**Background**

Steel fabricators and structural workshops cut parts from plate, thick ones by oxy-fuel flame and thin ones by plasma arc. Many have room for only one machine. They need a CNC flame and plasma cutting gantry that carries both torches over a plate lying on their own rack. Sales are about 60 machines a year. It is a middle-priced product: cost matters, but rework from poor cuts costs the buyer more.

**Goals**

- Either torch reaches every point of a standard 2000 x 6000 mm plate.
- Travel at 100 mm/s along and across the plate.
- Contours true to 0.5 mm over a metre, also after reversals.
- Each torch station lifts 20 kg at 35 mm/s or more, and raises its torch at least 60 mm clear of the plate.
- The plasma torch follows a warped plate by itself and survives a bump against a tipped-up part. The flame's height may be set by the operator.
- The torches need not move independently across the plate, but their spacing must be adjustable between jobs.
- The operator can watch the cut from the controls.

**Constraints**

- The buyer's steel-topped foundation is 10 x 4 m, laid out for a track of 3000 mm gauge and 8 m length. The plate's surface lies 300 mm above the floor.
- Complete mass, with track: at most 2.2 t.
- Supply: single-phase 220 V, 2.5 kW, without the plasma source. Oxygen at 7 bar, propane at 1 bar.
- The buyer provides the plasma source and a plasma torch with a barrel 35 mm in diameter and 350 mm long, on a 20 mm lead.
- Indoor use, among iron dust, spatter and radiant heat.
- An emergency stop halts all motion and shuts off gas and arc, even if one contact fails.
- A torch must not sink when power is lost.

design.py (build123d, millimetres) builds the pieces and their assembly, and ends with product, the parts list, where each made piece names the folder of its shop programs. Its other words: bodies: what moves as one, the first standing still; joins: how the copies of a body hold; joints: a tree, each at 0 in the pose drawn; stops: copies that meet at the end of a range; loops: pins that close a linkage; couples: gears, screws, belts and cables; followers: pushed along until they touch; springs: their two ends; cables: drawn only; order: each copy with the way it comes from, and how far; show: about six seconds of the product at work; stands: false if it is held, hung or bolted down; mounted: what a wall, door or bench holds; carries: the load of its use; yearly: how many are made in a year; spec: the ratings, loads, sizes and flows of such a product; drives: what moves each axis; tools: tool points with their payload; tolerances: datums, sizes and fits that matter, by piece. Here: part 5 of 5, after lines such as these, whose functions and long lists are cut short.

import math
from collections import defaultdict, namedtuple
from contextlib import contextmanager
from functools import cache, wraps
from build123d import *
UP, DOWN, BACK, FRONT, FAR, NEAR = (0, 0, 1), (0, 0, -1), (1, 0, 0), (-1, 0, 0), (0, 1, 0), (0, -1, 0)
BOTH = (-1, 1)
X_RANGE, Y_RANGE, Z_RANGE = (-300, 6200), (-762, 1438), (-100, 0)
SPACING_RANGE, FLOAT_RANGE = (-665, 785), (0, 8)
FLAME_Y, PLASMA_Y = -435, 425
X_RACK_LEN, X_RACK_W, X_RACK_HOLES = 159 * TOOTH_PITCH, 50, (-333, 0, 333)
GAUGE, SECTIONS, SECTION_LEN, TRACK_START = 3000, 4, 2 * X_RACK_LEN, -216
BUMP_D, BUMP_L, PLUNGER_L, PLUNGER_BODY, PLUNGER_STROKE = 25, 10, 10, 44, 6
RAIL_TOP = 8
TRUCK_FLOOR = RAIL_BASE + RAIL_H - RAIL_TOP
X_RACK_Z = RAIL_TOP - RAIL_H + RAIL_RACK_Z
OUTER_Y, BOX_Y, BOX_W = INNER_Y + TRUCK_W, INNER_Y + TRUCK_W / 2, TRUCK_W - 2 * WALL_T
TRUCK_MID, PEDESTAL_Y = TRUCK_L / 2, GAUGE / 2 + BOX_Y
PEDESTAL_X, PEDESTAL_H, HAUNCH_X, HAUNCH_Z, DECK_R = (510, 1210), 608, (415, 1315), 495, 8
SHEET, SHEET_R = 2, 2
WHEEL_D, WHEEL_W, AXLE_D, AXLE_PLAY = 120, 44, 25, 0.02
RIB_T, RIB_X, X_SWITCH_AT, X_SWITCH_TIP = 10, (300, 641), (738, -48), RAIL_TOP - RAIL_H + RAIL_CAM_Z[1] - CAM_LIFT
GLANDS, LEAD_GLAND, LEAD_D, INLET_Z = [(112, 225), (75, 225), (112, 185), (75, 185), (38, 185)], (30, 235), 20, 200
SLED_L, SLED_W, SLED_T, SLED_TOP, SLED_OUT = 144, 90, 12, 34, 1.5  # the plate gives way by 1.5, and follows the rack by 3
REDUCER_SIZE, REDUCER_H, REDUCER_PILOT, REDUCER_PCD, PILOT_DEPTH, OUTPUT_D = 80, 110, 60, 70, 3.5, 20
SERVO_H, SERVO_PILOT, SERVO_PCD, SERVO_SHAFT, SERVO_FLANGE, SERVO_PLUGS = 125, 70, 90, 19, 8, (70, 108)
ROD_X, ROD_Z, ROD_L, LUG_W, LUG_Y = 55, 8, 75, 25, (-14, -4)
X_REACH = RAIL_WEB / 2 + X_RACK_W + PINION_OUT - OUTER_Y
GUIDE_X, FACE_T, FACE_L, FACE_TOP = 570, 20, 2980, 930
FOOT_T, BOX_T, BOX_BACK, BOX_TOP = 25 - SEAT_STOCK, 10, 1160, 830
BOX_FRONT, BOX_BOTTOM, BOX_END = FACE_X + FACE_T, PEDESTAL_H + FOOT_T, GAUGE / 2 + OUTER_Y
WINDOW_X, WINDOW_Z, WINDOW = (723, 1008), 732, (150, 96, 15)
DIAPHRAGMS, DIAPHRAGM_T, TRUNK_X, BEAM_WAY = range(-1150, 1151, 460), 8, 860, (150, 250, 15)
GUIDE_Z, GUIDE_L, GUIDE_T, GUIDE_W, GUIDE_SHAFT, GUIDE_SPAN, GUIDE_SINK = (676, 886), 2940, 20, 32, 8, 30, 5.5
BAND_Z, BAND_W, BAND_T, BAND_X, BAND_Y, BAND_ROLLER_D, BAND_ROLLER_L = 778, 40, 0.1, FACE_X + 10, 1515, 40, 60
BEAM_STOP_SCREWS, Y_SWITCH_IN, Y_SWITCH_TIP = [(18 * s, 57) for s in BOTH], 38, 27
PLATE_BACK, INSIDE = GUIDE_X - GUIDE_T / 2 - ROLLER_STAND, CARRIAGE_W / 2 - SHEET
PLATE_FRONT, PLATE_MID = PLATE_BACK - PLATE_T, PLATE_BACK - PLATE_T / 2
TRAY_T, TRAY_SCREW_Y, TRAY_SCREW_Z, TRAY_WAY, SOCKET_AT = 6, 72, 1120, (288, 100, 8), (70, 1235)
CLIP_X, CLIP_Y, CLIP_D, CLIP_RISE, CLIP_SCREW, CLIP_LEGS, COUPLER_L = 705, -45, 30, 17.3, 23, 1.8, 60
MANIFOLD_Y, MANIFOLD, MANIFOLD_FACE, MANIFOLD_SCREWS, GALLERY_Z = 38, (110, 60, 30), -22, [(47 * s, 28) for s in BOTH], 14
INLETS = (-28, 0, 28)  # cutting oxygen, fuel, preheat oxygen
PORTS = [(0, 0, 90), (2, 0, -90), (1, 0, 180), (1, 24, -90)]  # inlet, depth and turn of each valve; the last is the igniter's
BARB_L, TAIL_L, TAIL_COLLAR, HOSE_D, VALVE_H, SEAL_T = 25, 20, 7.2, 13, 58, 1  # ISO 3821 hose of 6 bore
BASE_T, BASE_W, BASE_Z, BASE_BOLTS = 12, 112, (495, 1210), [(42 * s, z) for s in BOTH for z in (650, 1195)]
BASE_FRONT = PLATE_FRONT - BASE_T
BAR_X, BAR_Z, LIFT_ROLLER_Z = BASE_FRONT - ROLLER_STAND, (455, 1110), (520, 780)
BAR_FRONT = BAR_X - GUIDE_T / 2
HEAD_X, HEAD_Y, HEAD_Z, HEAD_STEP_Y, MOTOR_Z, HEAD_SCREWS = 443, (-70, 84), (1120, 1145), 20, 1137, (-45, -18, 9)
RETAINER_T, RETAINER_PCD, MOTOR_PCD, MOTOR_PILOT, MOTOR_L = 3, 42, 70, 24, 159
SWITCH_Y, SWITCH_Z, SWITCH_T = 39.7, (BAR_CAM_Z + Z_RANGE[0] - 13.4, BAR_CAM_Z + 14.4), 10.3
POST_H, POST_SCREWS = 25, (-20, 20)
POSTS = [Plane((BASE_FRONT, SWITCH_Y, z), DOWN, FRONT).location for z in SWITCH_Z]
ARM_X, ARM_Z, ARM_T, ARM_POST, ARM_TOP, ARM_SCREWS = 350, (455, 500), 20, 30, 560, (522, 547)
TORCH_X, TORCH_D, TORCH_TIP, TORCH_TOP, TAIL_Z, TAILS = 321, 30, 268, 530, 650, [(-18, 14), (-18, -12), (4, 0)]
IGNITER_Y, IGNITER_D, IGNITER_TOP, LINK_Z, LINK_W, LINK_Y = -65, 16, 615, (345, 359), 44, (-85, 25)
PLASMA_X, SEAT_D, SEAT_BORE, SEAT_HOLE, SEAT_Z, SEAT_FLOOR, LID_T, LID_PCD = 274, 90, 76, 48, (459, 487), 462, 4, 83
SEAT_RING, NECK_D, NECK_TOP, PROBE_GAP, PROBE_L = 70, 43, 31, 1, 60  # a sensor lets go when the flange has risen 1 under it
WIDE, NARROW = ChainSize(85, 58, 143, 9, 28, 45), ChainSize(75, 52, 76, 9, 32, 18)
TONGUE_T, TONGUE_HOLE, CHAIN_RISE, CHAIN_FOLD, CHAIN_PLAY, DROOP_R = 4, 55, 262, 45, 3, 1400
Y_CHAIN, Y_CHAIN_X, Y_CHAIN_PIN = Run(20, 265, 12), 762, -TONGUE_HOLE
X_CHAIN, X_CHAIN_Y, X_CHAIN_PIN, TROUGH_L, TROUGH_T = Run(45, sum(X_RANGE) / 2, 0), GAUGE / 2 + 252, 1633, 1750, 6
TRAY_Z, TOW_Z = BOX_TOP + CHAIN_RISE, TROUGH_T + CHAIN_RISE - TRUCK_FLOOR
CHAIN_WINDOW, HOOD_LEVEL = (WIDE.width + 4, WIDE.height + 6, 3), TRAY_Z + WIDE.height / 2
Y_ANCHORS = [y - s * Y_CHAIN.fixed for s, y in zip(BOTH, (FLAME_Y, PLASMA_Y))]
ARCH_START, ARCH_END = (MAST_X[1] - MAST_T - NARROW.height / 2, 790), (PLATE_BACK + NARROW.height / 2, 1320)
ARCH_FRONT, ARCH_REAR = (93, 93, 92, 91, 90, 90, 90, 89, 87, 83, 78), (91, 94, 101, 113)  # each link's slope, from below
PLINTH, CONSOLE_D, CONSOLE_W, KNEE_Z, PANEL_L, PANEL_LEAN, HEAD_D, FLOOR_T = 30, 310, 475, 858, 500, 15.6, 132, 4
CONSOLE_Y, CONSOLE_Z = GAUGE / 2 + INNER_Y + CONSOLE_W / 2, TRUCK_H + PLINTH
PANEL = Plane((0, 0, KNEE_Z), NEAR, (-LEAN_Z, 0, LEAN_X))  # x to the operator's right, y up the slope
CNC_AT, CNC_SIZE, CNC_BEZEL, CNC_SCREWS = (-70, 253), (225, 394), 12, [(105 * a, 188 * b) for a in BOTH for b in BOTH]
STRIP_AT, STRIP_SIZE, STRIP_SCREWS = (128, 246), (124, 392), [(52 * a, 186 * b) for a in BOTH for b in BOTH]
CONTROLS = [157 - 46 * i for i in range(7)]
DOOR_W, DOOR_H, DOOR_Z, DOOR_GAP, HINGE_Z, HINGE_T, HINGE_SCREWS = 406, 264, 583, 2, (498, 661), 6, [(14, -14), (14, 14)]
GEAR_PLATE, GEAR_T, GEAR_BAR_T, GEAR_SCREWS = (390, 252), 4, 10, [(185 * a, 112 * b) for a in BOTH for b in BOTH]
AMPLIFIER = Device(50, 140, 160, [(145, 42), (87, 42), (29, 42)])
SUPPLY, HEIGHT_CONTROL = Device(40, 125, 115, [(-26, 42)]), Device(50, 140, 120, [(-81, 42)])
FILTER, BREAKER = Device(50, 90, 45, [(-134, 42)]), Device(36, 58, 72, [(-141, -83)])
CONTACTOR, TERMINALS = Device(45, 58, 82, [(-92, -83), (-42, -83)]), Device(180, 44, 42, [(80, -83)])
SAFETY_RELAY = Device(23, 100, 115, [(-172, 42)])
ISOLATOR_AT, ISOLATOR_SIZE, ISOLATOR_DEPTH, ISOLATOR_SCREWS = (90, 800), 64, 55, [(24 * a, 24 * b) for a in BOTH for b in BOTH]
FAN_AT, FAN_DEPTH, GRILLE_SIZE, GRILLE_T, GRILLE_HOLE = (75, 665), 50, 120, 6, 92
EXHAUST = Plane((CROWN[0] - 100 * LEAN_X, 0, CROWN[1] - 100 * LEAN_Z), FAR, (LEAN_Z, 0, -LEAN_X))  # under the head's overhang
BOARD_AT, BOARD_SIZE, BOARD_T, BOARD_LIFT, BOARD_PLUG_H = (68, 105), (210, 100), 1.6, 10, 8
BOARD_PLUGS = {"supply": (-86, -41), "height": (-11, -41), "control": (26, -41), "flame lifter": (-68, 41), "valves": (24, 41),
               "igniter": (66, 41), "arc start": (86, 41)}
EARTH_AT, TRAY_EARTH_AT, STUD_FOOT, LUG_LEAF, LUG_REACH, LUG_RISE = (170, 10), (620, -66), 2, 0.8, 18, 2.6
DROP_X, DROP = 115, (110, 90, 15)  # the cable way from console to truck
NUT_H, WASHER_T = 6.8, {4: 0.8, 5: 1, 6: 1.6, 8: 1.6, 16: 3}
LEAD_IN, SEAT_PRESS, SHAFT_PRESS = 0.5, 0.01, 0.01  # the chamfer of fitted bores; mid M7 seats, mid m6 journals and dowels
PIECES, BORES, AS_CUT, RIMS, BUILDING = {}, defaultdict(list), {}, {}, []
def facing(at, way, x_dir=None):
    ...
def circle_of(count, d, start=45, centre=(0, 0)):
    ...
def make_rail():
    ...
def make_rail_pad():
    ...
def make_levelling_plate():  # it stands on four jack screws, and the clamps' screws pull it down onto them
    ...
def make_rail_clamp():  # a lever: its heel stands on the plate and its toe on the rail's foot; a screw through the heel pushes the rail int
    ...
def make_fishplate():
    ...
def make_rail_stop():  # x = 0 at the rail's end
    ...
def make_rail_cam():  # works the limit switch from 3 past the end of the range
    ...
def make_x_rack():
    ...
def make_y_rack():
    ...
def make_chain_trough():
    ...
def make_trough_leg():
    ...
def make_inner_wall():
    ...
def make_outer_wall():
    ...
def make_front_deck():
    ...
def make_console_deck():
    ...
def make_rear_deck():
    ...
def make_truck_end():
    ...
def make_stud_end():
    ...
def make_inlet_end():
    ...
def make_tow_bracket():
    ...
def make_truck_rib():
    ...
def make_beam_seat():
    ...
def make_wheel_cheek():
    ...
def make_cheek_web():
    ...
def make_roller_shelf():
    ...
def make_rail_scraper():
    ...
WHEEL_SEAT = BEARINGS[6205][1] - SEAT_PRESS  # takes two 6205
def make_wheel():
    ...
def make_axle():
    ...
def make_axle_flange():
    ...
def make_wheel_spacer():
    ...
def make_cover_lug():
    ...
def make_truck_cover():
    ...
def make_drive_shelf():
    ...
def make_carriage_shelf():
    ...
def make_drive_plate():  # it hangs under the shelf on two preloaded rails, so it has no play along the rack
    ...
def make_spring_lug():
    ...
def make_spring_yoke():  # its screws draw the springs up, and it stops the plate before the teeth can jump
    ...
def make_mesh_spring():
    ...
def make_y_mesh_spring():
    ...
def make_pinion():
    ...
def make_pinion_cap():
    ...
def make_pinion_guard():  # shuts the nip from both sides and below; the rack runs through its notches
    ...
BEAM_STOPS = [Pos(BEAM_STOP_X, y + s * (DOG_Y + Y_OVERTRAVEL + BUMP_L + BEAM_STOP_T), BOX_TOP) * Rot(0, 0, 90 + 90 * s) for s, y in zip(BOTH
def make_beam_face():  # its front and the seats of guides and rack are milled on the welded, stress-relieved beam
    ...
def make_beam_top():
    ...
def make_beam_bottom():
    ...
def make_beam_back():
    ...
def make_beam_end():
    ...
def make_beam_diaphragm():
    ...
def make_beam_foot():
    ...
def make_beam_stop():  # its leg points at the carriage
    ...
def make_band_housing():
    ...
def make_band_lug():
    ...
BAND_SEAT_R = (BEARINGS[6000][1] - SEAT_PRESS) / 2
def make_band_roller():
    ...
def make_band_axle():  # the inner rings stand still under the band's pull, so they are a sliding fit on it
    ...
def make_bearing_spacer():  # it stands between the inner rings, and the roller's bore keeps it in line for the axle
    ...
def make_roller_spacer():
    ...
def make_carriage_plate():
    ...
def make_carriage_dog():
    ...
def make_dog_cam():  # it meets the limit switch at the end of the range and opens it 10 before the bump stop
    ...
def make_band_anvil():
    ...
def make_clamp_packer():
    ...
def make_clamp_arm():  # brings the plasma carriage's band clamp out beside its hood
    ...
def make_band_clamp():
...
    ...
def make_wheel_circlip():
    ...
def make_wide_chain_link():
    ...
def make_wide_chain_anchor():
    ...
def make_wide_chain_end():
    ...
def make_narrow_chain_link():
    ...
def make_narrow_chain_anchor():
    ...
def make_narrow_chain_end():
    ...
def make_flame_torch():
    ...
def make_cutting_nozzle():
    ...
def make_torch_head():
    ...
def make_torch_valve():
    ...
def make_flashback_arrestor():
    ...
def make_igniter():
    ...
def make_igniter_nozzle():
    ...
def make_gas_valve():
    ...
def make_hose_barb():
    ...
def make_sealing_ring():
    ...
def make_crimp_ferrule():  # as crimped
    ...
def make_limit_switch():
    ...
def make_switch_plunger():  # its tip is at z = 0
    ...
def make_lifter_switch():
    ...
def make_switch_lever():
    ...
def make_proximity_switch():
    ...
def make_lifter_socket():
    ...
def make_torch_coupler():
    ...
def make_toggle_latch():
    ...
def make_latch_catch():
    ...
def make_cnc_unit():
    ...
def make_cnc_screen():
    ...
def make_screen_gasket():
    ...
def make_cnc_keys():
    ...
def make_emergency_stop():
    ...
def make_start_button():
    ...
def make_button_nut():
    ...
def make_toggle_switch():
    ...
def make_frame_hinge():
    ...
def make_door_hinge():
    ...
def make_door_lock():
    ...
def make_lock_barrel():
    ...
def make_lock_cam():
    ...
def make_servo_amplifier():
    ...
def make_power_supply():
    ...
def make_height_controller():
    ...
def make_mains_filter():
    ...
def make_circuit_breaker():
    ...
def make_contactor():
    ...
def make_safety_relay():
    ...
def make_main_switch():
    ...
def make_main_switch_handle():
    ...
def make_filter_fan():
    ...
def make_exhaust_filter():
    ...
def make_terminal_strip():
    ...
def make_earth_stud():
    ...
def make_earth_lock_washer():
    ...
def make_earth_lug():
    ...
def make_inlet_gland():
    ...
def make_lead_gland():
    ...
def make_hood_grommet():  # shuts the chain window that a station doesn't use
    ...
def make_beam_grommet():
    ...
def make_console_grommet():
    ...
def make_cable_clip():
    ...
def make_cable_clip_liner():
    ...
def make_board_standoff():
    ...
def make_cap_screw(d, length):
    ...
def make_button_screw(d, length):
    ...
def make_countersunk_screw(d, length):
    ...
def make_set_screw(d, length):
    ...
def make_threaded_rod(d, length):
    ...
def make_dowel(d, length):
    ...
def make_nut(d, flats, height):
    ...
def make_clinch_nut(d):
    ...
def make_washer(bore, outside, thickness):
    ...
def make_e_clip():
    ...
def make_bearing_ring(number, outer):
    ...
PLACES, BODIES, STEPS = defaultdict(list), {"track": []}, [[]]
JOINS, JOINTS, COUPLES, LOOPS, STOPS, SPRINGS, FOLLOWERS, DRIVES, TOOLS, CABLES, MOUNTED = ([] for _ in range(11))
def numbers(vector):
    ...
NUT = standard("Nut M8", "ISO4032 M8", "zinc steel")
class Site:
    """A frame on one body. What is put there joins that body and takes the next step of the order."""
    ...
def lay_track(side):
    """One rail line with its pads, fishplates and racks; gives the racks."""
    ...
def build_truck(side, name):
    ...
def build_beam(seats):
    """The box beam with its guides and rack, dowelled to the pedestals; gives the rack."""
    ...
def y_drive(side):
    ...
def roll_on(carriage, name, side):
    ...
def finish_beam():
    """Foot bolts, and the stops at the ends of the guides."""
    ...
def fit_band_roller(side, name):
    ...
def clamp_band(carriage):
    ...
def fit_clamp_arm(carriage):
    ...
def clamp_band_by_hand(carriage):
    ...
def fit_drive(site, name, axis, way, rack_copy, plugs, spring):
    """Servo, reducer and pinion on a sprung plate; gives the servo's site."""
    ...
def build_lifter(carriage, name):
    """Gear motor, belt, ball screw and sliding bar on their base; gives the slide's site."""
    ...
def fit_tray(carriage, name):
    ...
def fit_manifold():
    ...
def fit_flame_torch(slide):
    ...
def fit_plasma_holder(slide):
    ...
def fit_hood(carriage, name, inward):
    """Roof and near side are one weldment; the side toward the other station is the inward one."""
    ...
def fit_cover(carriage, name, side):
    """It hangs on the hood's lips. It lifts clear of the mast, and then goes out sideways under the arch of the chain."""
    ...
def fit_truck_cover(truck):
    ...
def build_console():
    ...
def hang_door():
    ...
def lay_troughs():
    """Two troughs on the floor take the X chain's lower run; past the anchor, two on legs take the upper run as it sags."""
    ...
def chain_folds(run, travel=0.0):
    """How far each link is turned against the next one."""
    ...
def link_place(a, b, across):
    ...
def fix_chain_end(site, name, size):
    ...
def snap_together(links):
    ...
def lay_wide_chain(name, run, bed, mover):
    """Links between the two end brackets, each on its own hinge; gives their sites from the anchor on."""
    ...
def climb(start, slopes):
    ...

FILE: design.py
def lay_arch(name, carriage, slide):
    """The narrow chain from mast to hood; gives its links' sites from the hood on."""
    front, rear = climb(ARCH_START, ARCH_FRONT), climb(ARCH_END, ARCH_REAR)
    chord = rear[-1] - front[-1]
    crown = front[-1] + chord / 2 + chord.cross(Vector(FAR)).normalized() * math.sqrt(NARROW.pitch ** 2 - chord.length ** 2 / 4)
    pins = [*front, crown, *rear[::-1]]
    leg = slide.joint(f"{name} chain leg", axis=FAR, at=front[0], limp=True, range=(-CHAIN_PLAY, CHAIN_FOLD))
    top = leg.joint(f"{name} chain bow", axis=FAR, at=front[-1], limp=True, range=(-CHAIN_FOLD, CHAIN_PLAY))
    sites = [leg] * len(ARCH_FRONT) + [top] * 3 + [carriage] * 3
    links = [site.at(link_place(a, b, FAR)) for site, a, b in zip(sites, pins, pins[1:])]
    copies = [link.add("Narrow chain link") for link in links]
    snap_together(copies)
    JOINS.extend([*copies[i:i + 2], "linked"] for i in range(len(sites) - 1) if sites[i] is sites[i + 1])
    LOOPS.append({"between": [top.body, carriage.body], "at": carriage.point(rear[3]), "axis": FAR})
    return links[::-1]


TRACK_ROLLER_PARTS = ("Roller stud", "Roller eccentric", "Track roller")
SIDE_ROLLER_PARTS = ("Side roller stud", "Side roller eccentric", "Side roller")
BARB, VALVE = ("Hose barb", BARB_L), ("Gas valve", VALVE_H)
SEAT_PLACES = [Pos(x, 0, PEDESTAL_H) * Rot(0, 0, turn) for x, turn in zip(PEDESTAL_X, (0, 180))]
FOOT_PLACES = [Pos(0, s * PEDESTAL_Y, 0) * place for s in BOTH for place in SEAT_PLACES]
TRAY_EARTH, CONSOLE_EARTH = Pos(*TRAY_EARTH_AT, TRAY_Z), Pos(*EARTH_AT, CONSOLE_Z + FLOOR_T)
TRUCK_EARTH, DOOR_EARTH = facing((-330, OUTER_Y, 230), FAR, BACK), facing((SHEET, 130, DOOR_Z), BACK, FAR)
X_DRIVE = Pos(0, OUTER_Y + X_REACH, X_RACK_Z)

# The gantry only stands on its rails. The ranges of X and Y are the controller's; limit switches and bump stops lie beyond them.
FLOOR = Site("track", Location())
GANTRY = FLOOR.at(Pos(0, 0, TRUCK_FLOOR)).joint("X", "slide", BACK, (TRUCK_MID, GAUGE / 2, RAIL_TOP), range=X_RANGE, lifts_off=True)
ON_GUIDES = (GUIDE_X - GUIDE_T / 2, 0, sum(GUIDE_Z) / 2)
FLAME = GANTRY.at(Pos(0, FLAME_Y, 0)).joint("Y", "slide", FAR, ON_GUIDES, range=Y_RANGE, after={"spacing": SPACING_RANGE[0]})
# The plasma carriage rides on the beam's guides, and the band ties it to the flame carriage at a spacing that is set by hand.
# Y and spacing together end at the far beam stop, so each has its whole range only while the other leaves it room
PLASMA = FLAME.at(Pos(0, PLASMA_Y - FLAME_Y, 0)).joint("spacing", "slide", FAR, ON_GUIDES, range=SPACING_RANGE,
                                                       holds_by=["Band clamp-2", "Steel band-1"])
GAS = FLAME.at(Pos(Y_CHAIN_X, MANIFOLD_Y, TRAY_Z))
GAS_INLETS = [GAS.at(facing((x, MANIFOLD_FACE - SEAL_T, GALLERY_Z), NEAR)) for x in INLETS]
GAS_OUTLETS = [GAS.at(Pos(INLETS[inlet], y, MANIFOLD[2] + SEAL_T) * Rot(0, 0, turn)) for inlet, y, turn in PORTS]
COUPLER = PLASMA.at(Pos(CLIP_X, CLIP_Y, TRAY_Z) * Rot(0, 0, -90))
CONSOLE = GANTRY.at(Pos(0, CONSOLE_Y, 0))
GEAR = CONSOLE.at(facing((CONSOLE_D - SHEET - GEAR_BAR_T, 0, DOOR_Z), FRONT, NEAR))
BOARD = CONSOLE.at(Pos(*BOARD_AT, CONSOLE_Z + FLOOR_T + BOARD_LIFT) * Rot(0, 0, 90))
FAN, ISOLATOR = (CONSOLE.at(facing((x, CONSOLE_W / 2, z), FAR, BACK)) for x, z in (FAN_AT, ISOLATOR_AT))
OUTLET = CONSOLE.at(EXHAUST.location)
CNC_SITE, STRIP = (CONSOLE.at(PANEL.location * Pos(*at)) for at in (CNC_AT, STRIP_AT))

near_racks, far_racks = lay_track(-1), lay_track(1)
(NEAR_TRUCK, near_seats), (FAR_TRUCK, far_seats) = build_truck(-1, "near"), build_truck(1, "far")
beam_rack = build_beam(near_seats + far_seats)
roll_on(FLAME, "flame", -1)
roll_on(PLASMA, "plasma", 1)
finish_beam()
band_rollers = [fit_band_roller(-1, "near band roller"), fit_band_roller(1, "far band roller")]
band = GANTRY.add("Steel band", Pos(BAND_X, 0, BAND_Z))
STEPS[-1].append({"put": [band], "in_place": "threaded"})
band_clamp = clamp_band(FLAME)
fit_clamp_arm(PLASMA)
COUPLES.append({"follows": "near band roller", "drive": "Y", "between": [band_clamp, band_rollers[0]], "belt": band})
COUPLES.append({"follows": "far band roller", "drive": "near band roller", "between": band_rollers[::-1], "belt": band})

in_mesh = int((TRUCK_MID - TRACK_START) // X_RACK_LEN)
NEAR_SERVO = fit_drive(NEAR_TRUCK.at(X_DRIVE), "near X", "X", BACK, near_racks[in_mesh], 0, "Mesh spring")
FAR_SERVO = fit_drive(FAR_TRUCK.at(X_DRIVE), "far X", "X", BACK, far_racks[in_mesh], 0, "Mesh spring")
Y_SERVO = fit_drive(FLAME.at(y_drive(-1)), "Y", "Y", FAR, beam_rack, 90, "Y mesh spring")
FLAME_SLIDE, PLASMA_SLIDE = build_lifter(FLAME, "flame"), build_lifter(PLASMA, "plasma")
fit_tray(FLAME, "flame")
fit_tray(PLASMA, "plasma")
fit_flame_torch(FLAME_SLIDE)
FLOAT = fit_plasma_holder(PLASMA_SLIDE)

X_BED = FLOOR.at(Pos(X_CHAIN_PIN, X_CHAIN_Y, TROUGH_T + WIDE.height / 2))
Y_BED = GANTRY.at(Pos(Y_CHAIN_X, FLAME_Y + Y_CHAIN_PIN, BOX_TOP + WIDE.height / 2) * Rot(0, 0, 90))
PLASMA_BED = GANTRY.at(Pos(Y_CHAIN_X, PLASMA_Y - Y_CHAIN_PIN, BOX_TOP + WIDE.height / 2) * Rot(0, 0, -90))
lay_troughs()
for bed, run, mover in ((X_BED, X_CHAIN, GANTRY), (Y_BED, Y_CHAIN, FLAME), (PLASMA_BED, Y_CHAIN, PLASMA)):
    fix_chain_end(bed.at(Pos(run.fixed, 0, 0)), "Wide chain anchor", WIDE)
    fix_chain_end(Site(mover.body, bed.frame * Pos(0, 0, CHAIN_RISE) * Rot(0, 0, 180)), "Wide chain end", WIDE)
for station, its_slide in ((FLAME, FLAME_SLIDE), (PLASMA, PLASMA_SLIDE)):
    fix_chain_end(station.at(facing((ARCH_END[0], 0, ARCH_END[1]), BACK, DOWN)), "Narrow chain anchor", NARROW)
    fix_chain_end(its_slide.at(facing((ARCH_START[0], 0, ARCH_START[1]), FRONT, UP)), "Narrow chain end", NARROW)
fit_manifold()
fit_hood(FLAME, "flame", 1)
fit_hood(PLASMA, "plasma", -1)
clamp_band_by_hand(PLASMA)
X_LINKS, Y_LINKS = lay_wide_chain("X chain", X_CHAIN, X_BED, GANTRY), lay_wide_chain("Y chain", Y_CHAIN, Y_BED, FLAME)
TOWED_LINKS = lay_wide_chain("plasma chain", Y_CHAIN, PLASMA_BED, PLASMA)  # it lies head to head with the Y chain
FLAME_LINKS, PLASMA_LINKS = lay_arch("flame", FLAME, FLAME_SLIDE), lay_arch("plasma", PLASMA, PLASMA_SLIDE)
build_console()
DOOR = hang_door()
fit_cover(FLAME, "flame", -1)
fit_cover(PLASMA, "plasma", 1)
fit_truck_cover(NEAR_TRUCK)
fit_truck_cover(FAR_TRUCK)


# ---------------------------------------------------------------- cables and hoses

RUBBER, OXYGEN, FUEL, EARTH, SPARK_RETURN = "black rubber", "#1583c7 rubber", "#c8323e rubber", "green plastic", "#1c3f86 plastic"


def cable(d, finish, *stretches):
    """A cable along stretches of points; each corner becomes a bend of four diameters' radius."""
    points, through = [p for stretch in stretches for p in stretch], []
    for i, (body, at, *given) in enumerate(points):
        here = Vector(at)
        before, after = here - Vector(points[max(i - 1, 0)][1]), Vector(points[min(i + 1, len(points) - 1)][1]) - here
        if given or i in (0, len(points) - 1) or before.get_angle(after) < 15:
            through.append([body, at, given[0] if given else numbers((before + after).normalized())])
            continue
        reach = min(4 * d * max(1, math.tan(math.radians(before.get_angle(after) / 2))),
                    before.length * (0.95 if i == 1 else 0.49), after.length * (0.95 if i == len(points) - 2 else 0.49))
        through += [[body, numbers(here + way.normalized() * s * reach), numbers(way.normalized())] for way, s in ((before, -1), (after, 1))]
    CABLES.append({"d": d, "finish": finish, "through": through})


def along(links, size, across, up=0):
    return [[link.body, link.point((size.pitch / 2, across, up)), link.way(FRONT)] for link in links]


def terminal(device, row, which=0, across=0, out=40):
    """From a terminal in the upper (1) or lower (-1) row of a device, straight out."""
    x, y = device.places[which]
    return GEAR.path(*[(x + across, y + row * device.height / 4, GEAR_T + device.depth + z) for z in (0, out)])


def board_plug(name, across=0):
    x, y = BOARD_PLUGS[name]
    return BOARD.path((x + across, y, BOARD_T + BOARD_PLUG_H), (x + across, y, 95))


def cnc_plug(x):
    return CNC_SITE.path((x, -143, -65), (x, -143, -100)) + CONSOLE.path((85, -CNC_AT[0] - x, 760))


def control(i, depth):
    return STRIP.path((0, CONTROLS[i], -depth), (0, CONTROLS[i], -depth - 30))


def lane(i, *points):
    """Gantry points, shifted to the place of the i-th cable in the loom."""
    a, b = (i % 4 - 1.5) * 12, (i // 4 - 2) * 10
    return GANTRY.path(*[(x + a + b, y + a, z + b) for x, y, z in points])


def drop(i):
    return lane(i, (DROP_X - 8, PEDESTAL_Y, 500), (DROP_X, PEDESTAL_Y, 260))


def trunk(i):
    return lane(i, (TRUNK_X, PEDESTAL_Y, 260), (TRUNK_X, PEDESTAL_Y, WINDOW_Z))


def y_chain(i, x, up=0):
    """Along the beam, up through its top and round the chain into the flame carriage's hood."""
    rise = [(Y_CHAIN_X + x, Y_ANCHORS[0] + y, z) for y, z in ((330, WINDOW_Z), (190, WINDOW_Z), (90, BOX_TOP + WIDE.height / 2 - up))]
    return lane(i, (TRUNK_X, 400, WINDOW_Z)) + GANTRY.path(*rise) + along(Y_LINKS, WIDE, x, up)


def plasma_chain(x, level=WINDOW_Z + 30, turn=90):
    """Along the beam, up and back through its top, and round the second chain into the plasma carriage's hood."""
    rise = [(Y_CHAIN_X + x, Y_ANCHORS[1] + y, z) for y, z in ((240, level), (-turn, level), (-turn, BOX_TOP + WIDE.height / 2))]
    return GANTRY.path(*rise) + along(TOWED_LINKS, WIDE, -x)


def x_chain(i):
    """From the fixed end round the long chain and into the far truck; the last lane is the plasma torch's."""
    y, gland = (14 * (i - 1), GLANDS[i]) if i < len(GLANDS) else (-40, LEAD_GLAND)
    outside, inside = TRUCK_MID + 120 - y, TRUCK_MID - 110 - y / 2
    return (X_BED.path((X_CHAIN.fixed + TONGUE_HOLE, -y, 0)) + along(X_LINKS, WIDE, y)
            + FAR_TRUCK.path((outside, X_CHAIN_Y - GAUGE / 2 - y, TOW_Z + WIDE.height / 2), (outside, *gland), (inside, *gland), (inside, BOX_Y + y, INLET_Z)))


def up_the_pedestal(x, y=0):
    return GANTRY.path(*[(TRUNK_X + x, PEDESTAL_Y + y, z) for z in (INLET_Z, WINDOW_Z)])


def servo_plug(servo, z, out):
    return servo.path((out, 0, z), (52, 0, z))


def earth_lug(site):
    return site.path(*[(LUG_REACH + x, 0, STUD_FOOT + LUG_LEAF + LUG_RISE) for x in (28, 0)])


def isolator_pole(x):
    return ISOLATOR.path(*[(x, 15, -SHEET - ISOLATOR_DEPTH - out) for out in (0, 60)])


def wire_console():
    cable(12, RUBBER, x_chain(0), GANTRY.path((DROP_X, PEDESTAL_Y + 30, INLET_Z), (DROP_X, PEDESTAL_Y + 30, 490)), isolator_pole(-12)[::-1])
    cable(4, EARTH, terminal(TERMINALS, -1, across=-84), earth_lug(CONSOLE.at(CONSOLE_EARTH)))
    cable(4, EARTH, terminal(TERMINALS, -1, across=84), drop(19), FAR_TRUCK.path((-220, BOX_Y, 230), (-220, OUTER_Y + 20, 230)),
          earth_lug(FAR_TRUCK.at(TRUCK_EARTH)))
    cable(4, EARTH, terminal(TERMINALS, -1, across=-48, out=90), CONSOLE.path((130, 200, DOOR_Z), (50, 200, DOOR_Z)), earth_lug(DOOR.at(DOOR_EARTH)))
    for a, b in ((isolator_pole(12), terminal(BREAKER, -1, out=90)), (terminal(BREAKER, 1), terminal(FILTER, -1, out=67)),
                 (terminal(FILTER, 1, out=100), terminal(CONTACTOR, 1, 0, -15, 70)), (terminal(CONTACTOR, -1, 0, -15), terminal(CONTACTOR, 1, 1, -15)),
                 (terminal(FILTER, 1, across=16, out=110), terminal(SUPPLY, 1)), (terminal(SUPPLY, -1), terminal(TERMINALS, 1, across=-72, out=110)),
                 (terminal(TERMINALS, 1, across=-60, out=80), terminal(CONTACTOR, 1, 0, 15)), (terminal(CONTACTOR, -1, 0, 15), terminal(CONTACTOR, 1, 1, 15)),
                 (terminal(CONTACTOR, -1, 1, 15), board_plug("supply")),
                 (terminal(TERMINALS, 1, across=-48, out=120), terminal(HEIGHT_CONTROL, -1, across=15)), (terminal(HEIGHT_CONTROL, 1), board_plug("height")),
                 (terminal(TERMINALS, 1, across=-36, out=170), cnc_plug(50)), (board_plug("control"), cnc_plug(-50)),
                 (terminal(HEIGHT_CONTROL, 1, across=-15), board_plug("arc start")), (terminal(HEIGHT_CONTROL, 1, across=15), cnc_plug(-40))):
        cable(6, RUBBER, a, b[::-1])
    for i in range(3):
        cable(6, RUBBER, terminal(CONTACTOR, -1, 1, -15, 110 + 8 * i), terminal(AMPLIFIER, 1, i, -12)[::-1])
        cable(6, RUBBER, cnc_plug(30 - 20 * i), terminal(AMPLIFIER, 1, i, 12)[::-1])
    neck = CONSOLE.path((70, -STRIP_AT[0], 800))
    for a, b in ((terminal(TERMINALS, 1, across=-24, out=130), terminal(SAFETY_RELAY, -1, across=6, out=55)),
                 (control(0, 46) + neck, terminal(SAFETY_RELAY, 1, across=6, out=30)), (control(1, 46) + neck, terminal(SAFETY_RELAY, 1, out=30)),
                 (cnc_plug(-28), terminal(SAFETY_RELAY, 1, across=-6, out=30)),
                 *[(terminal(SAFETY_RELAY, -1, across=-6 * i), terminal(CONTACTOR, 1, i, out=70)) for i in range(len(CONTACTOR.places))],
                 (terminal(TERMINALS, 1, across=-12, out=160), FAN.path(*[(38, 38, -FAN_DEPTH - out) for out in (0, 40)]))):
        cable(5, RUBBER, a, b[::-1])
    for i in range(2, len(CONTROLS)):
        cable(3, RUBBER, control(i, 24)[:1], STRIP.path((0, CONTROLS[i], -90)), CNC_SITE.path((-30, -143, -90), (-30, -143, -65)))
    cable(8, RUBBER, x_chain(1), GANTRY.path((DROP_X + 25, PEDESTAL_Y + 30, INLET_Z), (DROP_X + 25, PEDESTAL_Y + 30, 510)),
          terminal(HEIGHT_CONTROL, -1, across=3, out=60)[::-1])
    # The arc's start line passes the auxiliary contacts of both contactors, and then joins its core at the end of the lead to the plasma source
    cable(3, RUBBER, terminal(HEIGHT_CONTROL, -1, across=21, out=20), terminal(CONTACTOR, 1, 1, 4.5, 55)[::-1])
    cable(3, RUBBER, terminal(CONTACTOR, -1, 1), GEAR.path((-67, -115, 126)), terminal(CONTACTOR, -1, 0)[::-1])
    cable(3, RUBBER, terminal(CONTACTOR, 1, 0, 4.5, 55), terminal(HEIGHT_CONTROL, -1, across=3, out=20)[::-1])

def wire_x():
    for i, (d, z) in enumerate(zip((9, 7), SERVO_PLUGS)):
        level = X_RACK_Z + SLED_TOP + REDUCER_H + z
        cable(d, RUBBER, terminal(AMPLIFIER, -1, 0, 24 * i - 12), drop(i), FAR_TRUCK.path((190, BOX_Y, level)), servo_plug(FAR_SERVO, z, 190))
        sill, out = WINDOW_Z - WINDOW[1] / 2 + 7 + 10 * i, -BOX_END - 22
        loop = GANTRY.path((TRUNK_X - 60, -1100, WINDOW_Z), (WINDOW_X[0], -1300, sill), (WINDOW_X[0], out, sill), (WINDOW_X[1] - 40, out, sill),
                           (WINDOW_X[1] - 40, -PEDESTAL_Y + 12 * i, sill), (WINDOW_X[1] - 40, -PEDESTAL_Y + 12 * i, 540))
        cable(d, RUBBER, terminal(AMPLIFIER, -1, 1, 24 * i - 12), drop(2 + i), trunk(2 + i), loop, NEAR_TRUCK.path((190, BOX_Y, level)),
              servo_plug(NEAR_SERVO, z, 190))
    x, y = X_SWITCH_AT
    over_the_beam = drop(14) + trunk(14) + lane(14, (TRUNK_X, -PEDESTAL_Y, WINDOW_Z), (TRUNK_X, -PEDESTAL_Y, 260)) + NEAR_TRUCK.path((x, BOX_Y, 250))
    for i, (truck, s, run) in enumerate(((FAR_TRUCK, -1, drop(16)), (FAR_TRUCK, 1, drop(17) + FAR_TRUCK.path((x, BOX_Y, 250))), (NEAR_TRUCK, 1, over_the_beam))):
        cable(5, RUBBER, terminal(TERMINALS, -1, across=72 - 12 * i), run, truck.path(*[(s * x, y, z) for z in (100, X_SWITCH_TIP + PLUNGER_L + PLUNGER_BODY)]))


def wire_y():
    for i, (d, z) in enumerate(zip((9, 7), SERVO_PLUGS)):
        cable(d, RUBBER, terminal(AMPLIFIER, -1, 2, 24 * i - 12), drop(4 + i), trunk(4 + i), y_chain(4 + i, -14, 12 * i),
              FLAME.path((Y_CHAIN_X - 14, -50, HOOD_LEVEL + 12 * i)), servo_plug(Y_SERVO, z, 100))
    tail = Y_SWITCH_TIP - PLUNGER_L - PLUNGER_BODY
    for i, (stop, s) in enumerate(zip(map(GANTRY.at, BEAM_STOPS), BOTH)):
        run = lane(6 + i, (TRUNK_X, DIAPHRAGMS[0] - 60, WINDOW_Z)) if s < 0 else []
        cable(5, RUBBER, terminal(TERMINALS, -1, across=36 - 12 * i), drop(6 + i), trunk(6 + i), run,
              stop.path(*[(0, Y_SWITCH_IN, z) for z in (WINDOW_Z - BOX_TOP, tail)]))


def up_the_arch(carriage, links, across, up=0, level=1245):
    return carriage.path((ARCH_END[0] + up, across, level)) + along(links, NARROW, across, up)


def wire_lifters():
    y, z = SOCKET_AT
    plug = [(PLATE_BACK + 110, y, z), (PLATE_BACK + 34, y, z)]
    cable(8, RUBBER, board_plug("flame lifter"), drop(8), trunk(8), y_chain(8, -56),
          FLAME.path((Y_CHAIN_X - 56, -40, HOOD_LEVEL), (Y_CHAIN_X - 45, -40, z), (Y_CHAIN_X - 55, y, z), plug[1]))
    cable(8, RUBBER, terminal(HEIGHT_CONTROL, -1, across=-18, out=90), drop(9), trunk(9), plasma_chain(-50),
          PLASMA.path((Y_CHAIN_X - 50, 10, HOOD_LEVEL), (Y_CHAIN_X - 50, 10, z), *plug))
    cable(4, EARTH, terminal(TERMINALS, -1, across=-72), drop(15), trunk(15), y_chain(15, -46, 12),
          FLAME.path((Y_CHAIN_X - 46, -40, HOOD_LEVEL + 12), (Y_CHAIN_X - 46, -40, 1175), (680, TRAY_EARTH_AT[1], 1175)), earth_lug(FLAME.at(TRAY_EARTH)))
    cable(4, EARTH, terminal(TERMINALS, -1, across=-60), drop(18), trunk(18), plasma_chain(-30),
          PLASMA.path((Y_CHAIN_X - 30, 20, HOOD_LEVEL), (Y_CHAIN_X - 30, 20, 1175), (680, TRAY_EARTH_AT[1], 1175)), earth_lug(PLASMA.at(TRAY_EARTH)))
    for carriage in (FLAME, PLASMA):
        gap, edge = (PLATE_FRONT - 6, BASE_W / 2 + 6), (BASE_FRONT - 5, BASE_W / 2 + 6)
        down = carriage.path((PLATE_FRONT - 3, y, z), (BAR_X - 5, y, z), (*gap, HEAD_Z[1] + 25), (*gap, HEAD_Z[0] - 15), (*edge, HEAD_Z[0] - 90))
        under = MOTOR_Z - MOTOR_L
        cable(4, RUBBER, down, carriage.path((*edge, under - 40), (*MOTOR_AT, under - 40), (*MOTOR_AT, under)))
        for post, level in zip(POSTS, SWITCH_Z):
            cable(3, RUBBER, down, carriage.path((*edge, level + 40)), carriage.at(post).path(*[(5, out, POST_H + SWITCH_T / 2) for out in (-35, -16)]))


def wire_plasma():
    cable(LEAD_D, RUBBER, x_chain(len(GLANDS)), up_the_pedestal(145, -40), GANTRY.path((TRUNK_X + 145, 1000, WINDOW_Z)), plasma_chain(50, WINDOW_Z - 10, 140),
          PLASMA.path((Y_CHAIN_X + 50, CLIP_Y, TRAY_Z + CLIP_RISE)), COUPLER.path((0, COUPLER_L / 2, CLIP_RISE)))
    for i, (u, v) in enumerate(PROBES):
        across, top = 20 - 6 * i, SEAT_FLOOR + PROBE_L
        cable(3.5, RUBBER, terminal(HEIGHT_CONTROL, -1, across=-4 * i - 3, out=75), drop(10), trunk(10), plasma_chain(10 * i),
              PLASMA.path((Y_CHAIN_X + 10 * i, across, HOOD_LEVEL), (Y_CHAIN_X + 10 * i, across, 1220)), up_the_arch(PLASMA, PLASMA_LINKS, across),
              PLASMA_SLIDE.path((ARCH_START[0], across, 650 - 15 * (i // 2)), (PLASMA_X + u, v, top + 20)), FLOAT.path((u, v, top)))


def gas_flow(gas, bar, port):
    return {"of": gas, "bar": bar, "bore": 4, "in": GAS_INLETS[PORTS[port][0]].point((0, 0, BARB_L - 2)), "out": GAS_OUTLETS[port].point((0, 0, VALVE_H - 2))}


def pipe_gas():
    for i, (finish, x) in enumerate(zip((OXYGEN, FUEL, OXYGEN), INLETS)):
        cable(HOSE_D, finish, x_chain(2 + i), up_the_pedestal(70 + 20 * i), y_chain(17 + i, x, -12), GAS_INLETS[i].path((0, 0, BARB_L)))
    tails = [(TORCH_X + x, y, TAIL_Z) for x, y in TAILS] + [(TORCH_X, IGNITER_Y, IGNITER_TOP)]
    for port, across, (u, v, z) in zip(GAS_OUTLETS[:2], (14, 0), tails[:2]):  # the oxygen hoses lie outside in the arch, and leave it two links early
        cable(HOSE_D, OXYGEN, port.path((0, 0, VALVE_H), (0, 0, 122)), up_the_arch(FLAME, FLAME_LINKS[:-2], across, 9),
              FLAME_SLIDE.path((ARCH_START[0] - 12, across, 875), (TORCH_X - 40, across, 800), (u, v, z + 55), (u, v, z)))
    for port, across, (u, v, z) in zip(GAS_OUTLETS[2:], (7, -7), tails[2:]):
        cable(HOSE_D, FUEL, port.path((0, 0, VALVE_H), (0, 0, 105)), up_the_arch(FLAME, FLAME_LINKS, across, -7, 1228),
              FLAME_SLIDE.path((ARCH_START[0] + 7, across, 790), (u, across, z + 85), (u, v, z + 35), (u, v, z)))
    for i, port in enumerate(GAS_OUTLETS):
        up = 7 * (i - 1.5)
        cable(5, RUBBER, board_plug("valves", 7.6 * (i - 1.5)), drop(10 + i), trunk(10 + i), y_chain(10 + i, 14, up),
              FLAME.path((Y_CHAIN_X + 14, -35, HOOD_LEVEL + up), (Y_CHAIN_X + 14, -35, 1200)), port.path((0, 28, 75), (0, 28, 35)))
    coil_at = (TORCH_X + 12, IGNITER_Y)
    cable(6, "white rubber", board_plug("igniter"), drop(14), trunk(14), y_chain(14, -42),
          FLAME.path((Y_CHAIN_X - 42, -30, HOOD_LEVEL), (Y_CHAIN_X - 42, -24, 1245)), up_the_arch(FLAME, FLAME_LINKS[:-1], -20, 9),
          FLAME_SLIDE.path((ARCH_START[0] - 12, -20, 882), (TORCH_X - 40, -26, 778), (TORCH_X + 30, IGNITER_Y, 660), (TORCH_X + 40, IGNITER_Y, 555), (*coil_at, 555)))
    cable(3, SPARK_RETURN, FLAME_SLIDE.path((*coil_at, 540), (368, -48, 540), (368, -40, 435), (425, -24, 420), (425, -24, 490), (440, -24, ARM_SCREWS[0]),
                                            (BAR_FRONT - ARM_POST - 3, -5, ARM_SCREWS[0])))


for wiring in (wire_console, wire_x, wire_y, wire_lifters, wire_plasma, pipe_gas):
    wiring()


# ---------------------------------------------------------------- the show

def gantry_pose(x, y):
    pose = {"X": round(x, 3), "Y": round(y, 3)}
    for s, side in zip(BOTH, ("near", "far")):
        pose.update({f"{side} {end} wheel": round(s * math.degrees(2 * x / WHEEL_D), 1) for end in ("front", "rear")})
    for name, run, travel in (("X chain", X_CHAIN, x), ("Y chain", Y_CHAIN, y), ("plasma chain", Y_CHAIN, -y)):
        for i, (now, drawn) in enumerate(zip(chain_folds(run, travel), chain_folds(run))):
            pose[f"{name} {i + 1}"] = round(now - drawn, 3)
        del pose[f"{name} 1"]
    return pose


def cut_disc(d=800, steps=60, seconds=5):
    path = circle_of(steps, d, 180 + 360 / steps, (d / 2, 0))
    return [{"move": gantry_pose(x, y), "seconds": seconds / steps, "steady": True} for x, y in path]


def copies(part, name=None):
    return [place * part for place in PLACES[name or part.label]]


if __name__ == "__main__":
    assembly = Compound(children=[
        *copies(make_rail_pad()),  # Rail pad
        *copies(make_levelling_plate()),  # Levelling plate
        *copies(make_set_screw(12, 25), "Set screw M12x25 with thread lock"),  # Set screw M12x25 with thread lock
        *copies(make_rail()),  # Rail
        *copies(make_fishplate()),  # Fishplate
        *copies(make_cap_screw(8, 25), "Cap screw M8x25"),  # Cap screw M8x25
        *copies(make_rail_clamp()),  # Rail clamp
        *copies(make_cap_screw(12, 55), "Cap screw M12x55"),  # Cap screw M12x55
        *copies(make_set_screw(5, 40), "Set screw M5x40 with thread lock"),  # Set screw M5x40 with thread lock
        *copies(make_x_rack()),  # X rack
        *copies(make_rail_stop()),  # Rail stop
        *copies(make_bump_stop()),  # Bump stop
        *copies(make_rail_cam()),  # Rail cam
        *copies(make_cap_screw(8, 35), "Cap screw M8x35"),  # Cap screw M8x35
        *copies(make_inner_wall()),  # Inner wall
        *copies(make_truck_rib()),  # Truck rib
        *copies(make_outer_wall()),  # Outer wall
        *copies(make_front_deck()),  # Front deck
        *copies(make_rear_deck()),  # Rear deck
        *copies(make_beam_seat()),  # Beam seat
        *copies(make_roller_shelf()),  # Roller shelf
        *copies(make_drive_shelf()),  # Drive shelf
        *copies(make_cheek_web()),  # Cheek web
        *copies(make_wheel_cheek()),  # Wheel cheek
        *copies(make_truck_end()),  # Truck end
        *copies(make_cover_lug()),  # Cover lug
        *copies(make_wheel()),  # Wheel
        *copies(make_bearing_ring(6205, outer=True), "Bearing 6205 outer"),  # Bearing 6205 outer
        *copies(make_bearing_ring(6205, outer=False), "Bearing 6205 inner"),  # Bearing 6205 inner
        *copies(make_wheel_circlip()),  # Wheel circlip
        *copies(make_wheel_spacer()),  # Wheel spacer
        *copies(make_axle()),  # Axle
        *copies(make_axle_flange()),  # Axle flange
        *copies(make_countersunk_screw(6, 20), "Countersunk screw M6x20"),  # Countersunk screw M6x20
        *copies(make_limit_switch()),  # Limit switch
        *copies(make_switch_plunger()),  # Switch plunger
        *copies(make_nut(12, 18, 6), "Thin nut M12x1"),  # Thin nut M12x1
        *copies(make_rail_scraper()),  # Rail scraper
        *copies(make_cap_screw(5, 20), "Cap screw M5x20"),  # Cap screw M5x20
        *copies(make_console_deck()),  # Console deck
        *copies(make_stud_end()),  # Stud end
        *copies(make_inlet_end()),  # Inlet end
        *copies(make_plinth_rail()),  # Plinth rail
        *copies(make_plinth_end()),  # Plinth end
        *copies(make_earth_stud()),  # Earth stud
        *copies(make_earth_lock_washer()),  # Earth lock washer
        *copies(make_earth_lug()),  # Earth lug
        *copies(make_nut(6, 10, 5.2), "Earth nut"),  # Earth nut
        *copies(make_side_roller_stud()),  # Side roller stud
        *copies(make_side_roller()),  # Side roller
        *copies(make_washer(17, 30, WASHER_T[16]), "Washer M16"),  # Washer M16
        *copies(make_nut(16, 24, 8), "Thin nut M16x1.5"),  # Thin nut M16x1.5
        *copies(make_side_roller_eccentric()),  # Side roller eccentric
        *copies(make_set_screw(8, 25), "Set screw M8x25 with thread lock"),  # Set screw M8x25 with thread lock
        *copies(make_nut(8, 13, 4), "Thin nut M8"),  # Thin nut M8
        *copies(make_inlet_gland()),  # Inlet gland
        *copies(make_lead_gland()),  # Lead gland
        *copies(make_tow_bracket()),  # Tow bracket
        *copies(make_cap_screw(8, 16), "Cap screw M8x16 with thread lock"),  # Cap screw M8x16 with thread lock
        *copies(make_beam_bottom()),  # Beam bottom
        *copies(make_beam_face()),  # Beam face
        *copies(make_beam_back()),  # Beam back
        *copies(make_beam_diaphragm()),  # Beam diaphragm
        *copies(make_beam_top()),  # Beam top
        *copies(make_beam_end()),  # Beam end
        *copies(make_beam_foot()),  # Beam foot
        *copies(make_beam_guide()),  # Beam guide
        *copies(make_cap_screw(5, 25), "Cap screw M5x25"),  # Cap screw M5x25
        *copies(make_y_rack()),  # Y rack
        *copies(make_beam_grommet()),  # Beam grommet
        *copies(make_dowel(8, 40), "Dowel 8x40"),  # Dowel 8x40
        *copies(make_carriage_plate()),  # Carriage plate
        *copies(make_carriage_shelf()),  # Carriage shelf
        *copies(make_carriage_dog()),  # Carriage dog
        *copies(make_dog_cam()),  # Dog cam
        *copies(make_roller_eccentric()),  # Roller eccentric
        *copies(make_track_roller()),  # Track roller
        *copies(make_washer(8.4, 16, WASHER_T[8]), "Washer M8"),  # Washer M8
        *copies(make_nut(8, 13, NUT_H), "Nut M8"),  # Nut M8
        *copies(make_roller_stud()),  # Roller stud
        *copies(make_cap_screw(16, 45), "Cap screw M16x45"),  # Cap screw M16x45
        *copies(make_beam_stop()),  # Beam stop
        *copies(make_cap_screw(8, 20), "Cap screw M8x20"),  # Cap screw M8x20
        *copies(make_band_housing()),  # Band housing
        *copies(make_band_lug()),  # Band lug
        *copies(make_band_roller()),  # Band roller
        *copies(make_bearing_ring(6000, outer=True), "Bearing 6000 outer"),  # Bearing 6000 outer
        *copies(make_bearing_ring(6000, outer=False), "Bearing 6000 inner"),  # Bearing 6000 inner
        *copies(make_bearing_spacer()),  # Bearing spacer
        *copies(make_roller_spacer()),  # Roller spacer
        *copies(make_band_axle()),  # Band axle
        *copies(make_e_clip(), "E-clip 7"),  # E-clip 7
        *copies(make_cap_screw(8, 30), "Cap screw M8x30"),  # Cap screw M8x30
        *copies(make_steel_band()),  # Steel band
        *copies(make_band_anvil()),  # Band anvil
        *copies(make_band_clamp()),  # Band clamp
        *copies(make_washer(6.4, 12, WASHER_T[6]), "Washer M6"),  # Washer M6
        *copies(make_cap_screw(6, 40), "Cap screw M6x40"),  # Cap screw M6x40
        *copies(make_clamp_packer()),  # Clamp packer
        *copies(make_clamp_arm()),  # Clamp arm
        *copies(make_cap_screw(6, 30), "Cap screw M6x30"),  # Cap screw M6x30
        *copies(make_clamp_knob()),  # Clamp knob
        *copies(make_drive_plate()),  # Drive plate
        *copies(make_spring_lug()),  # Spring lug
        *copies(make_mesh_rail()),  # Mesh rail
        *copies(make_mesh_carriage()),  # Mesh carriage
        *copies(make_countersunk_screw(5, 18), "Countersunk screw M5x18 with thread lock"),  # Countersunk screw M5x18 with thread lock
        *copies(make_reducer()),  # Reducer
        *copies(make_reducer_input()),  # Reducer input
        *copies(make_reducer_output()),  # Reducer output
        *copies(make_countersunk_screw(6, 20), "Countersunk screw M6x20 with thread lock"),  # Countersunk screw M6x20 with thread lock
        *copies(make_pinion_key()),  # Pinion key
        *copies(make_pinion()),  # Pinion
        *copies(make_pinion_cap()),  # Pinion cap
        *copies(make_threaded_rod(12, ROD_L), "Spring rod with thread lock"),  # Spring rod with thread lock
        *copies(make_washer(4.3, 9, WASHER_T[4]), "Washer M4"),  # Washer M4
        *copies(make_cap_screw(4, 20), "Cap screw M4x20"),  # Cap screw M4x20
        *copies(make_mesh_spring()),  # Mesh spring
        *copies(make_spring_yoke()),  # Spring yoke
        *copies(make_pinion_guard()),  # Pinion guard
        *copies(make_servo_motor()),  # Servo motor
        *copies(make_servo_rotor()),  # Servo rotor
        *copies(make_y_mesh_spring()),  # Y mesh spring
        *copies(make_lifter_base()),  # Lifter base
        *copies(make_sliding_bar()),  # Sliding bar
        *copies(make_bar_cam()),  # Bar cam
        *copies(make_switch_post()),  # Switch post
        *copies(make_button_screw(5, 35), "Button screw M5x35"),  # Button screw M5x35
        *copies(make_lifter_switch()),  # Lifter switch
        *copies(make_switch_lever()),  # Switch lever
        *copies(make_cap_screw(3, 16), "Cap screw M3x16"),  # Cap screw M3x16
        *copies(make_ball_screw()),  # Ball screw
        *copies(make_ball_nut()),  # Ball nut
        *copies(make_nut_bracket()),  # Nut bracket
        *copies(make_lifter_foot()),  # Lifter foot
        *copies(make_countersunk_screw(6, 25), "Countersunk screw M6x25"),  # Countersunk screw M6x25
        *copies(make_cap_screw(6, 55), "Cap screw M6x55 with thread lock"),  # Cap screw M6x55 with thread lock
        *copies(make_lifter_head()),  # Lifter head
        *copies(make_lifter_motor()),  # Lifter motor
        *copies(make_lifter_motor_shaft()),  # Lifter motor shaft
        *copies(make_washer(5.3, 10, WASHER_T[5]), "Washer M5"),  # Washer M5
        *copies(make_bearing_ring(6201, outer=True), "Bearing 6201 outer"),  # Bearing 6201 outer
        *copies(make_bearing_ring(6201, outer=False), "Bearing 6201 inner"),  # Bearing 6201 inner
        *copies(make_bearing_retainer()),  # Bearing retainer
        *copies(make_button_screw(4, 10), "Button screw M4x10"),  # Button screw M4x10
        *copies(make_nut(12, 18, 6), "Spindle nut with thread lock"),  # Spindle nut with thread lock
        *copies(make_lifter_pulley()),  # Lifter pulley
        *copies(make_lifter_belt()),  # Lifter belt
        *copies(make_set_screw(4, 8), "Set screw M4x8 with thread lock"),  # Set screw M4x8 with thread lock
        *copies(make_lifter_socket()),  # Lifter socket
        *copies(make_service_tray()),  # Service tray
        *copies(make_cable_clip()),  # Cable clip
        *copies(make_cable_clip_liner()),  # Cable clip liner
        *copies(make_torch_coupler()),  # Torch coupler
        *copies(make_button_screw(5, 8), "Button screw M5x8 with thread lock"),  # Button screw M5x8 with thread lock
        *copies(make_torch_arm()),  # Torch arm
        *copies(make_cap_screw(6, 45), "Cap screw M6x45"),  # Cap screw M6x45
        *copies(make_mast_foot()),  # Mast foot
        *copies(make_mast()),  # Mast
        *copies(make_clinch_nut(5), "Clinch nut M5"),  # Clinch nut M5
        *copies(make_cap_screw(6, 25), "Cap screw M6x25"),  # Cap screw M6x25
        *copies(make_torch_holder()),  # Torch holder
        *copies(make_flame_torch()),  # Flame torch
        *copies(make_cutting_nozzle()),  # Cutting nozzle
        *copies(make_torch_head()),  # Torch head
        *copies(make_torch_valve()),  # Torch valve
        *copies(make_flashback_arrestor()),  # Flashback arrestor
        *copies(make_crimp_ferrule()),  # Crimp ferrule
        *copies(make_torch_knob()),  # Torch knob
        *copies(make_igniter_link()),  # Igniter link
        *copies(make_igniter()),  # Igniter
        *copies(make_set_screw(6, 12), "Set screw M6x12 with thread lock"),  # Set screw M6x12 with thread lock
        *copies(make_igniter_nozzle()),  # Igniter nozzle
        *copies(make_set_screw(6, 8), "Set screw M6x8 with thread lock"),  # Set screw M6x8 with thread lock
        *copies(make_plasma_seat()),  # Plasma seat
        *copies(make_plasma_sleeve()),  # Plasma sleeve
        *copies(make_nut(8, 13, 4), "Thin nut M8x1"),  # Thin nut M8x1
        *copies(make_proximity_switch()),  # Proximity switch
        *copies(make_float_spring()),  # Float spring
        *copies(make_plasma_lid()),  # Plasma lid
        *copies(make_button_screw(3, 10), "Button screw M3x10"),  # Button screw M3x10
        *copies(make_button_screw(6, 16), "Button screw M6x16"),  # Button screw M6x16
        *copies(make_set_screw(4, 30), "Set screw M4x30 with thread lock"),  # Set screw M4x30 with thread lock
        *copies(make_chain_trough()),  # Chain trough
        *copies(make_trough_leg()),  # Trough leg
        *copies(make_wide_chain_anchor()),  # Wide chain anchor
        *copies(make_button_screw(5, 10), "Button screw M5x10 with thread lock"),  # Button screw M5x10 with thread lock
        *copies(make_wide_chain_end()),  # Wide chain end
        *copies(make_narrow_chain_anchor()),  # Narrow chain anchor
        *copies(make_narrow_chain_end()),  # Narrow chain end
        *copies(make_gas_manifold()),  # Gas manifold
        *copies(make_sealing_ring()),  # Sealing ring
        *copies(make_hose_barb()),  # Hose barb
        *copies(make_gas_valve()),  # Gas valve
        *copies(make_hood_roof()),  # Hood roof
        *copies(make_hood_side()),  # Hood side
        *copies(make_hood_lug()),  # Hood lug
        *copies(make_clinch_nut(3), "Clinch nut M3"),  # Clinch nut M3
        *copies(make_hood_lip()),  # Hood lip
        *copies(make_hood_panel()),  # Hood panel
        *copies(make_button_screw(6, 10), "Button screw M6x10 with thread lock"),  # Button screw M6x10 with thread lock
        *copies(make_rubber_buffer()),  # Rubber buffer
        *copies(make_hood_grommet()),  # Hood grommet
        *copies(make_hood_cowl()),  # Hood cowl
        *copies(make_wide_chain_link()),  # Wide chain link
        *copies(make_narrow_chain_link()),  # Narrow chain link
        *copies(make_console_floor()),  # Console floor
        *copies(make_console_back()),  # Console back
        *copies(make_clinch_nut(4), "Clinch nut M4"),  # Clinch nut M4
        *copies(make_mounting_bar()),  # Mounting bar
        *copies(make_console_front()),  # Console front
        *copies(make_door_stop()),  # Door stop
        *copies(make_console_side()),  # Console side
        *copies(make_far_console_side()),  # Far console side
        *copies(make_console_grommet()),  # Console grommet
        *copies(make_cap_screw(6, 12), "Cap screw M6x12 with thread lock"),  # Cap screw M6x12 with thread lock
        *copies(make_main_switch()),  # Main switch
        *copies(make_main_switch_handle()),  # Main switch handle
        *copies(make_button_screw(4, 16), "Button screw M4x16"),  # Button screw M4x16
        *copies(make_board_standoff()),  # Board standoff
        *copies(make_relay_board()),  # Relay board
        *copies(make_button_screw(3, 8), "Button screw M3x8"),  # Button screw M3x8
        *copies(make_mounting_plate()),  # Mounting plate
        *copies(make_servo_amplifier()),  # Servo amplifier
        *copies(make_button_screw(4, 6), "Button screw M4x6 with thread lock"),  # Button screw M4x6 with thread lock
        *copies(make_power_supply()),  # Power supply
        *copies(make_height_controller()),  # Height controller
        *copies(make_mains_filter()),  # Mains filter
        *copies(make_circuit_breaker()),  # Circuit breaker
        *copies(make_contactor()),  # Contactor
        *copies(make_safety_relay()),  # Safety relay
        *copies(make_terminal_strip()),  # Terminal strip
        *copies(make_filter_fan()),  # Filter fan
        *copies(make_exhaust_filter()),  # Exhaust filter
        *copies(make_cnc_keys()),  # CNC keys
        *copies(make_screen_gasket()),  # Screen gasket
        *copies(make_cnc_screen()),  # CNC screen
        *copies(make_cnc_unit()),  # CNC unit
        *copies(make_switch_strip()),  # Switch strip
        *copies(make_emergency_stop()),  # Emergency stop
        *copies(make_button_nut()),  # Button nut
        *copies(make_start_button()),  # Start button
        *copies(make_toggle_switch()),  # Toggle switch
        *copies(make_console_door()),  # Console door
        *copies(make_door_lock()),  # Door lock
        *copies(make_lock_barrel()),  # Lock barrel
        *copies(make_lock_cam()),  # Lock cam
        *copies(make_frame_hinge()),  # Frame hinge
        *copies(make_door_hinge()),  # Door hinge
        *copies(make_button_screw(4, 8), "Button screw M4x8 with thread lock"),  # Button screw M4x8 with thread lock
        *copies(make_cover_front()),  # Cover front
        *copies(make_near_facet()),  # Near facet
        *copies(make_far_facet()),  # Far facet
        *copies(make_cover_side()),  # Cover side
        *copies(make_far_cover_side()),  # Far cover side
        *copies(make_cover_cap()),  # Cover cap
        *copies(make_cover_hook()),  # Cover hook
        *copies(make_latch_catch()),  # Latch catch
        *copies(make_button_screw(3, 5), "Button screw M3x5 with thread lock"),  # Button screw M3x5 with thread lock
        *copies(make_toggle_latch()),  # Toggle latch
        *copies(make_truck_cover()),  # Truck cover
    ])

product = {
    "name": "CNC flame and plasma cutting gantry robot",
    "yearly": 60,

    "pieces": PIECES,
    "bodies": BODIES,
    "joins": JOINS,
    "joints": JOINTS,
    "couples": COUPLES,
    "loops": LOOPS,
    "stops": STOPS,
    "springs": SPRINGS,
    "followers": FOLLOWERS,
    "drives": DRIVES,
    "tools": TOOLS,
    # Rails. 220 V AC, 16 A: the works' supply > 3 x 2.5 lead in the X chain > lockable main switch on the console's side > breaker > filter.
    #   Earth: terminal strip > a welded stud each on the console, its door, the far truck and both carriages.
    #   Drive power 220 V, 3 x 4 A: filter > two contactors in series > three amplifiers.
    #   Logic 24 V, 10 A: power supply > terminal strip > CNC, height controller, safety relay and filter fan (0.2 A, 5 mm).
    #   Switched 24 V, 6 A: terminal strip > the third pole of both contactors > relay board (fuse 6.3 A).
    # Near X, far X and Y servos, 4 A, no brake: one amplifier each, by a 4 x 1.5 lead (9 mm); encoders by a shielded lead (7 mm).
    #   Each amplifier takes step and direction from the CNC and gives back its alarm (6 mm); an alarm on either X drive stops both.
    # Lifter motors, 24 V 1.9 A: a 7 x 0.75 lead (8 mm) to each GX16 socket carries motor, brake and the two lifter switches.
    #   Plasma: the height controller's PWM bridge, fed from the relay board (fuse 3.15 A). It slows near the set voltage, probes at 10 mm/s and holds
    #   the brake open while it cuts. The CNC's panel sets and jogs it over RS-485 (6 mm).
    #   Flame: relays K1 and K2 (fuse 3.15 A), with the brake across the motor; each lifter switch drops the relay of its direction, which shorts the motor.
    # Four gas valves, 0.2 A: K3 to K6 (5 mm). Igniter, 0.4 A: K6, with its valve (6 mm); its spark returns by the blue lead to the torch arm.
    # Arc start: K7 > height controller (6 mm) > an auxiliary contact in each of the two contactors, in series (3 mm)
    #   > the 8 mm lead in the X chain > the buyer's plasma source. The divided arc voltage and the
    #   arc's feedback come back by that lead. Cutting current, pilot and air: 20 mm lead > X chain > plasma chain > torch coupler.
    # Three X and two Y limit switches: CNC inputs, through the terminal strip (5 mm). Toggle switches: CNC inputs (3 mm).
    # Three proximity switches: height controller (3.5 mm); any one of them ends a touch-off, or stops the CNC in a collision.
    # Emergency stop (two channels) and start button: safety relay (5 mm), which drops both contactors, watches their mirror contacts and stops the CNC.
    #   The stop cuts servos, lifters, valves and arc, the lifters' brakes close, and the CNC clears its outputs before it can start again.
    "cables": CABLES,
    "order": STEPS[0],
    "show": [{"move": {"flame Z": -100, "plasma Z": -100}, "seconds": 1}, *cut_disc(), {"move": {"flame Z": 0, "plasma Z": 0}, "seconds": 1}],
    "carries": [{"on": [holder], "newtons": 200} for holder in ("Torch holder-1", "Plasma seat-1")],
    "tolerances": {"Wheel": {"features": [{"at": [0, 0, 0], "d": WHEEL_SEAT, "size": [SEAT_PRESS - 0.03, SEAT_PRESS]}]},  # both M7
                   "Band roller": {"features": [{"at": [BAND_SEAT_R, 0, z], "size": [SEAT_PRESS - 0.021, SEAT_PRESS]} for z in (4, BAND_ROLLER_L - 4)]},
                   "together": [["Beam seat", "Beam foot"]]},
    "stands": False,
    "mounted": MOUNTED,  # pads, troughs and legs are welded to the steel of the buyer's foundation
    "spec": {"grams": 1920000, "volts": 220, "watts": 2500,
             "flows": [gas_flow("oxygen", 7, 0), gas_flow("oxygen", 7, 1), gas_flow("propane", 1, 2), gas_flow("propane", 1, 3)]},
}
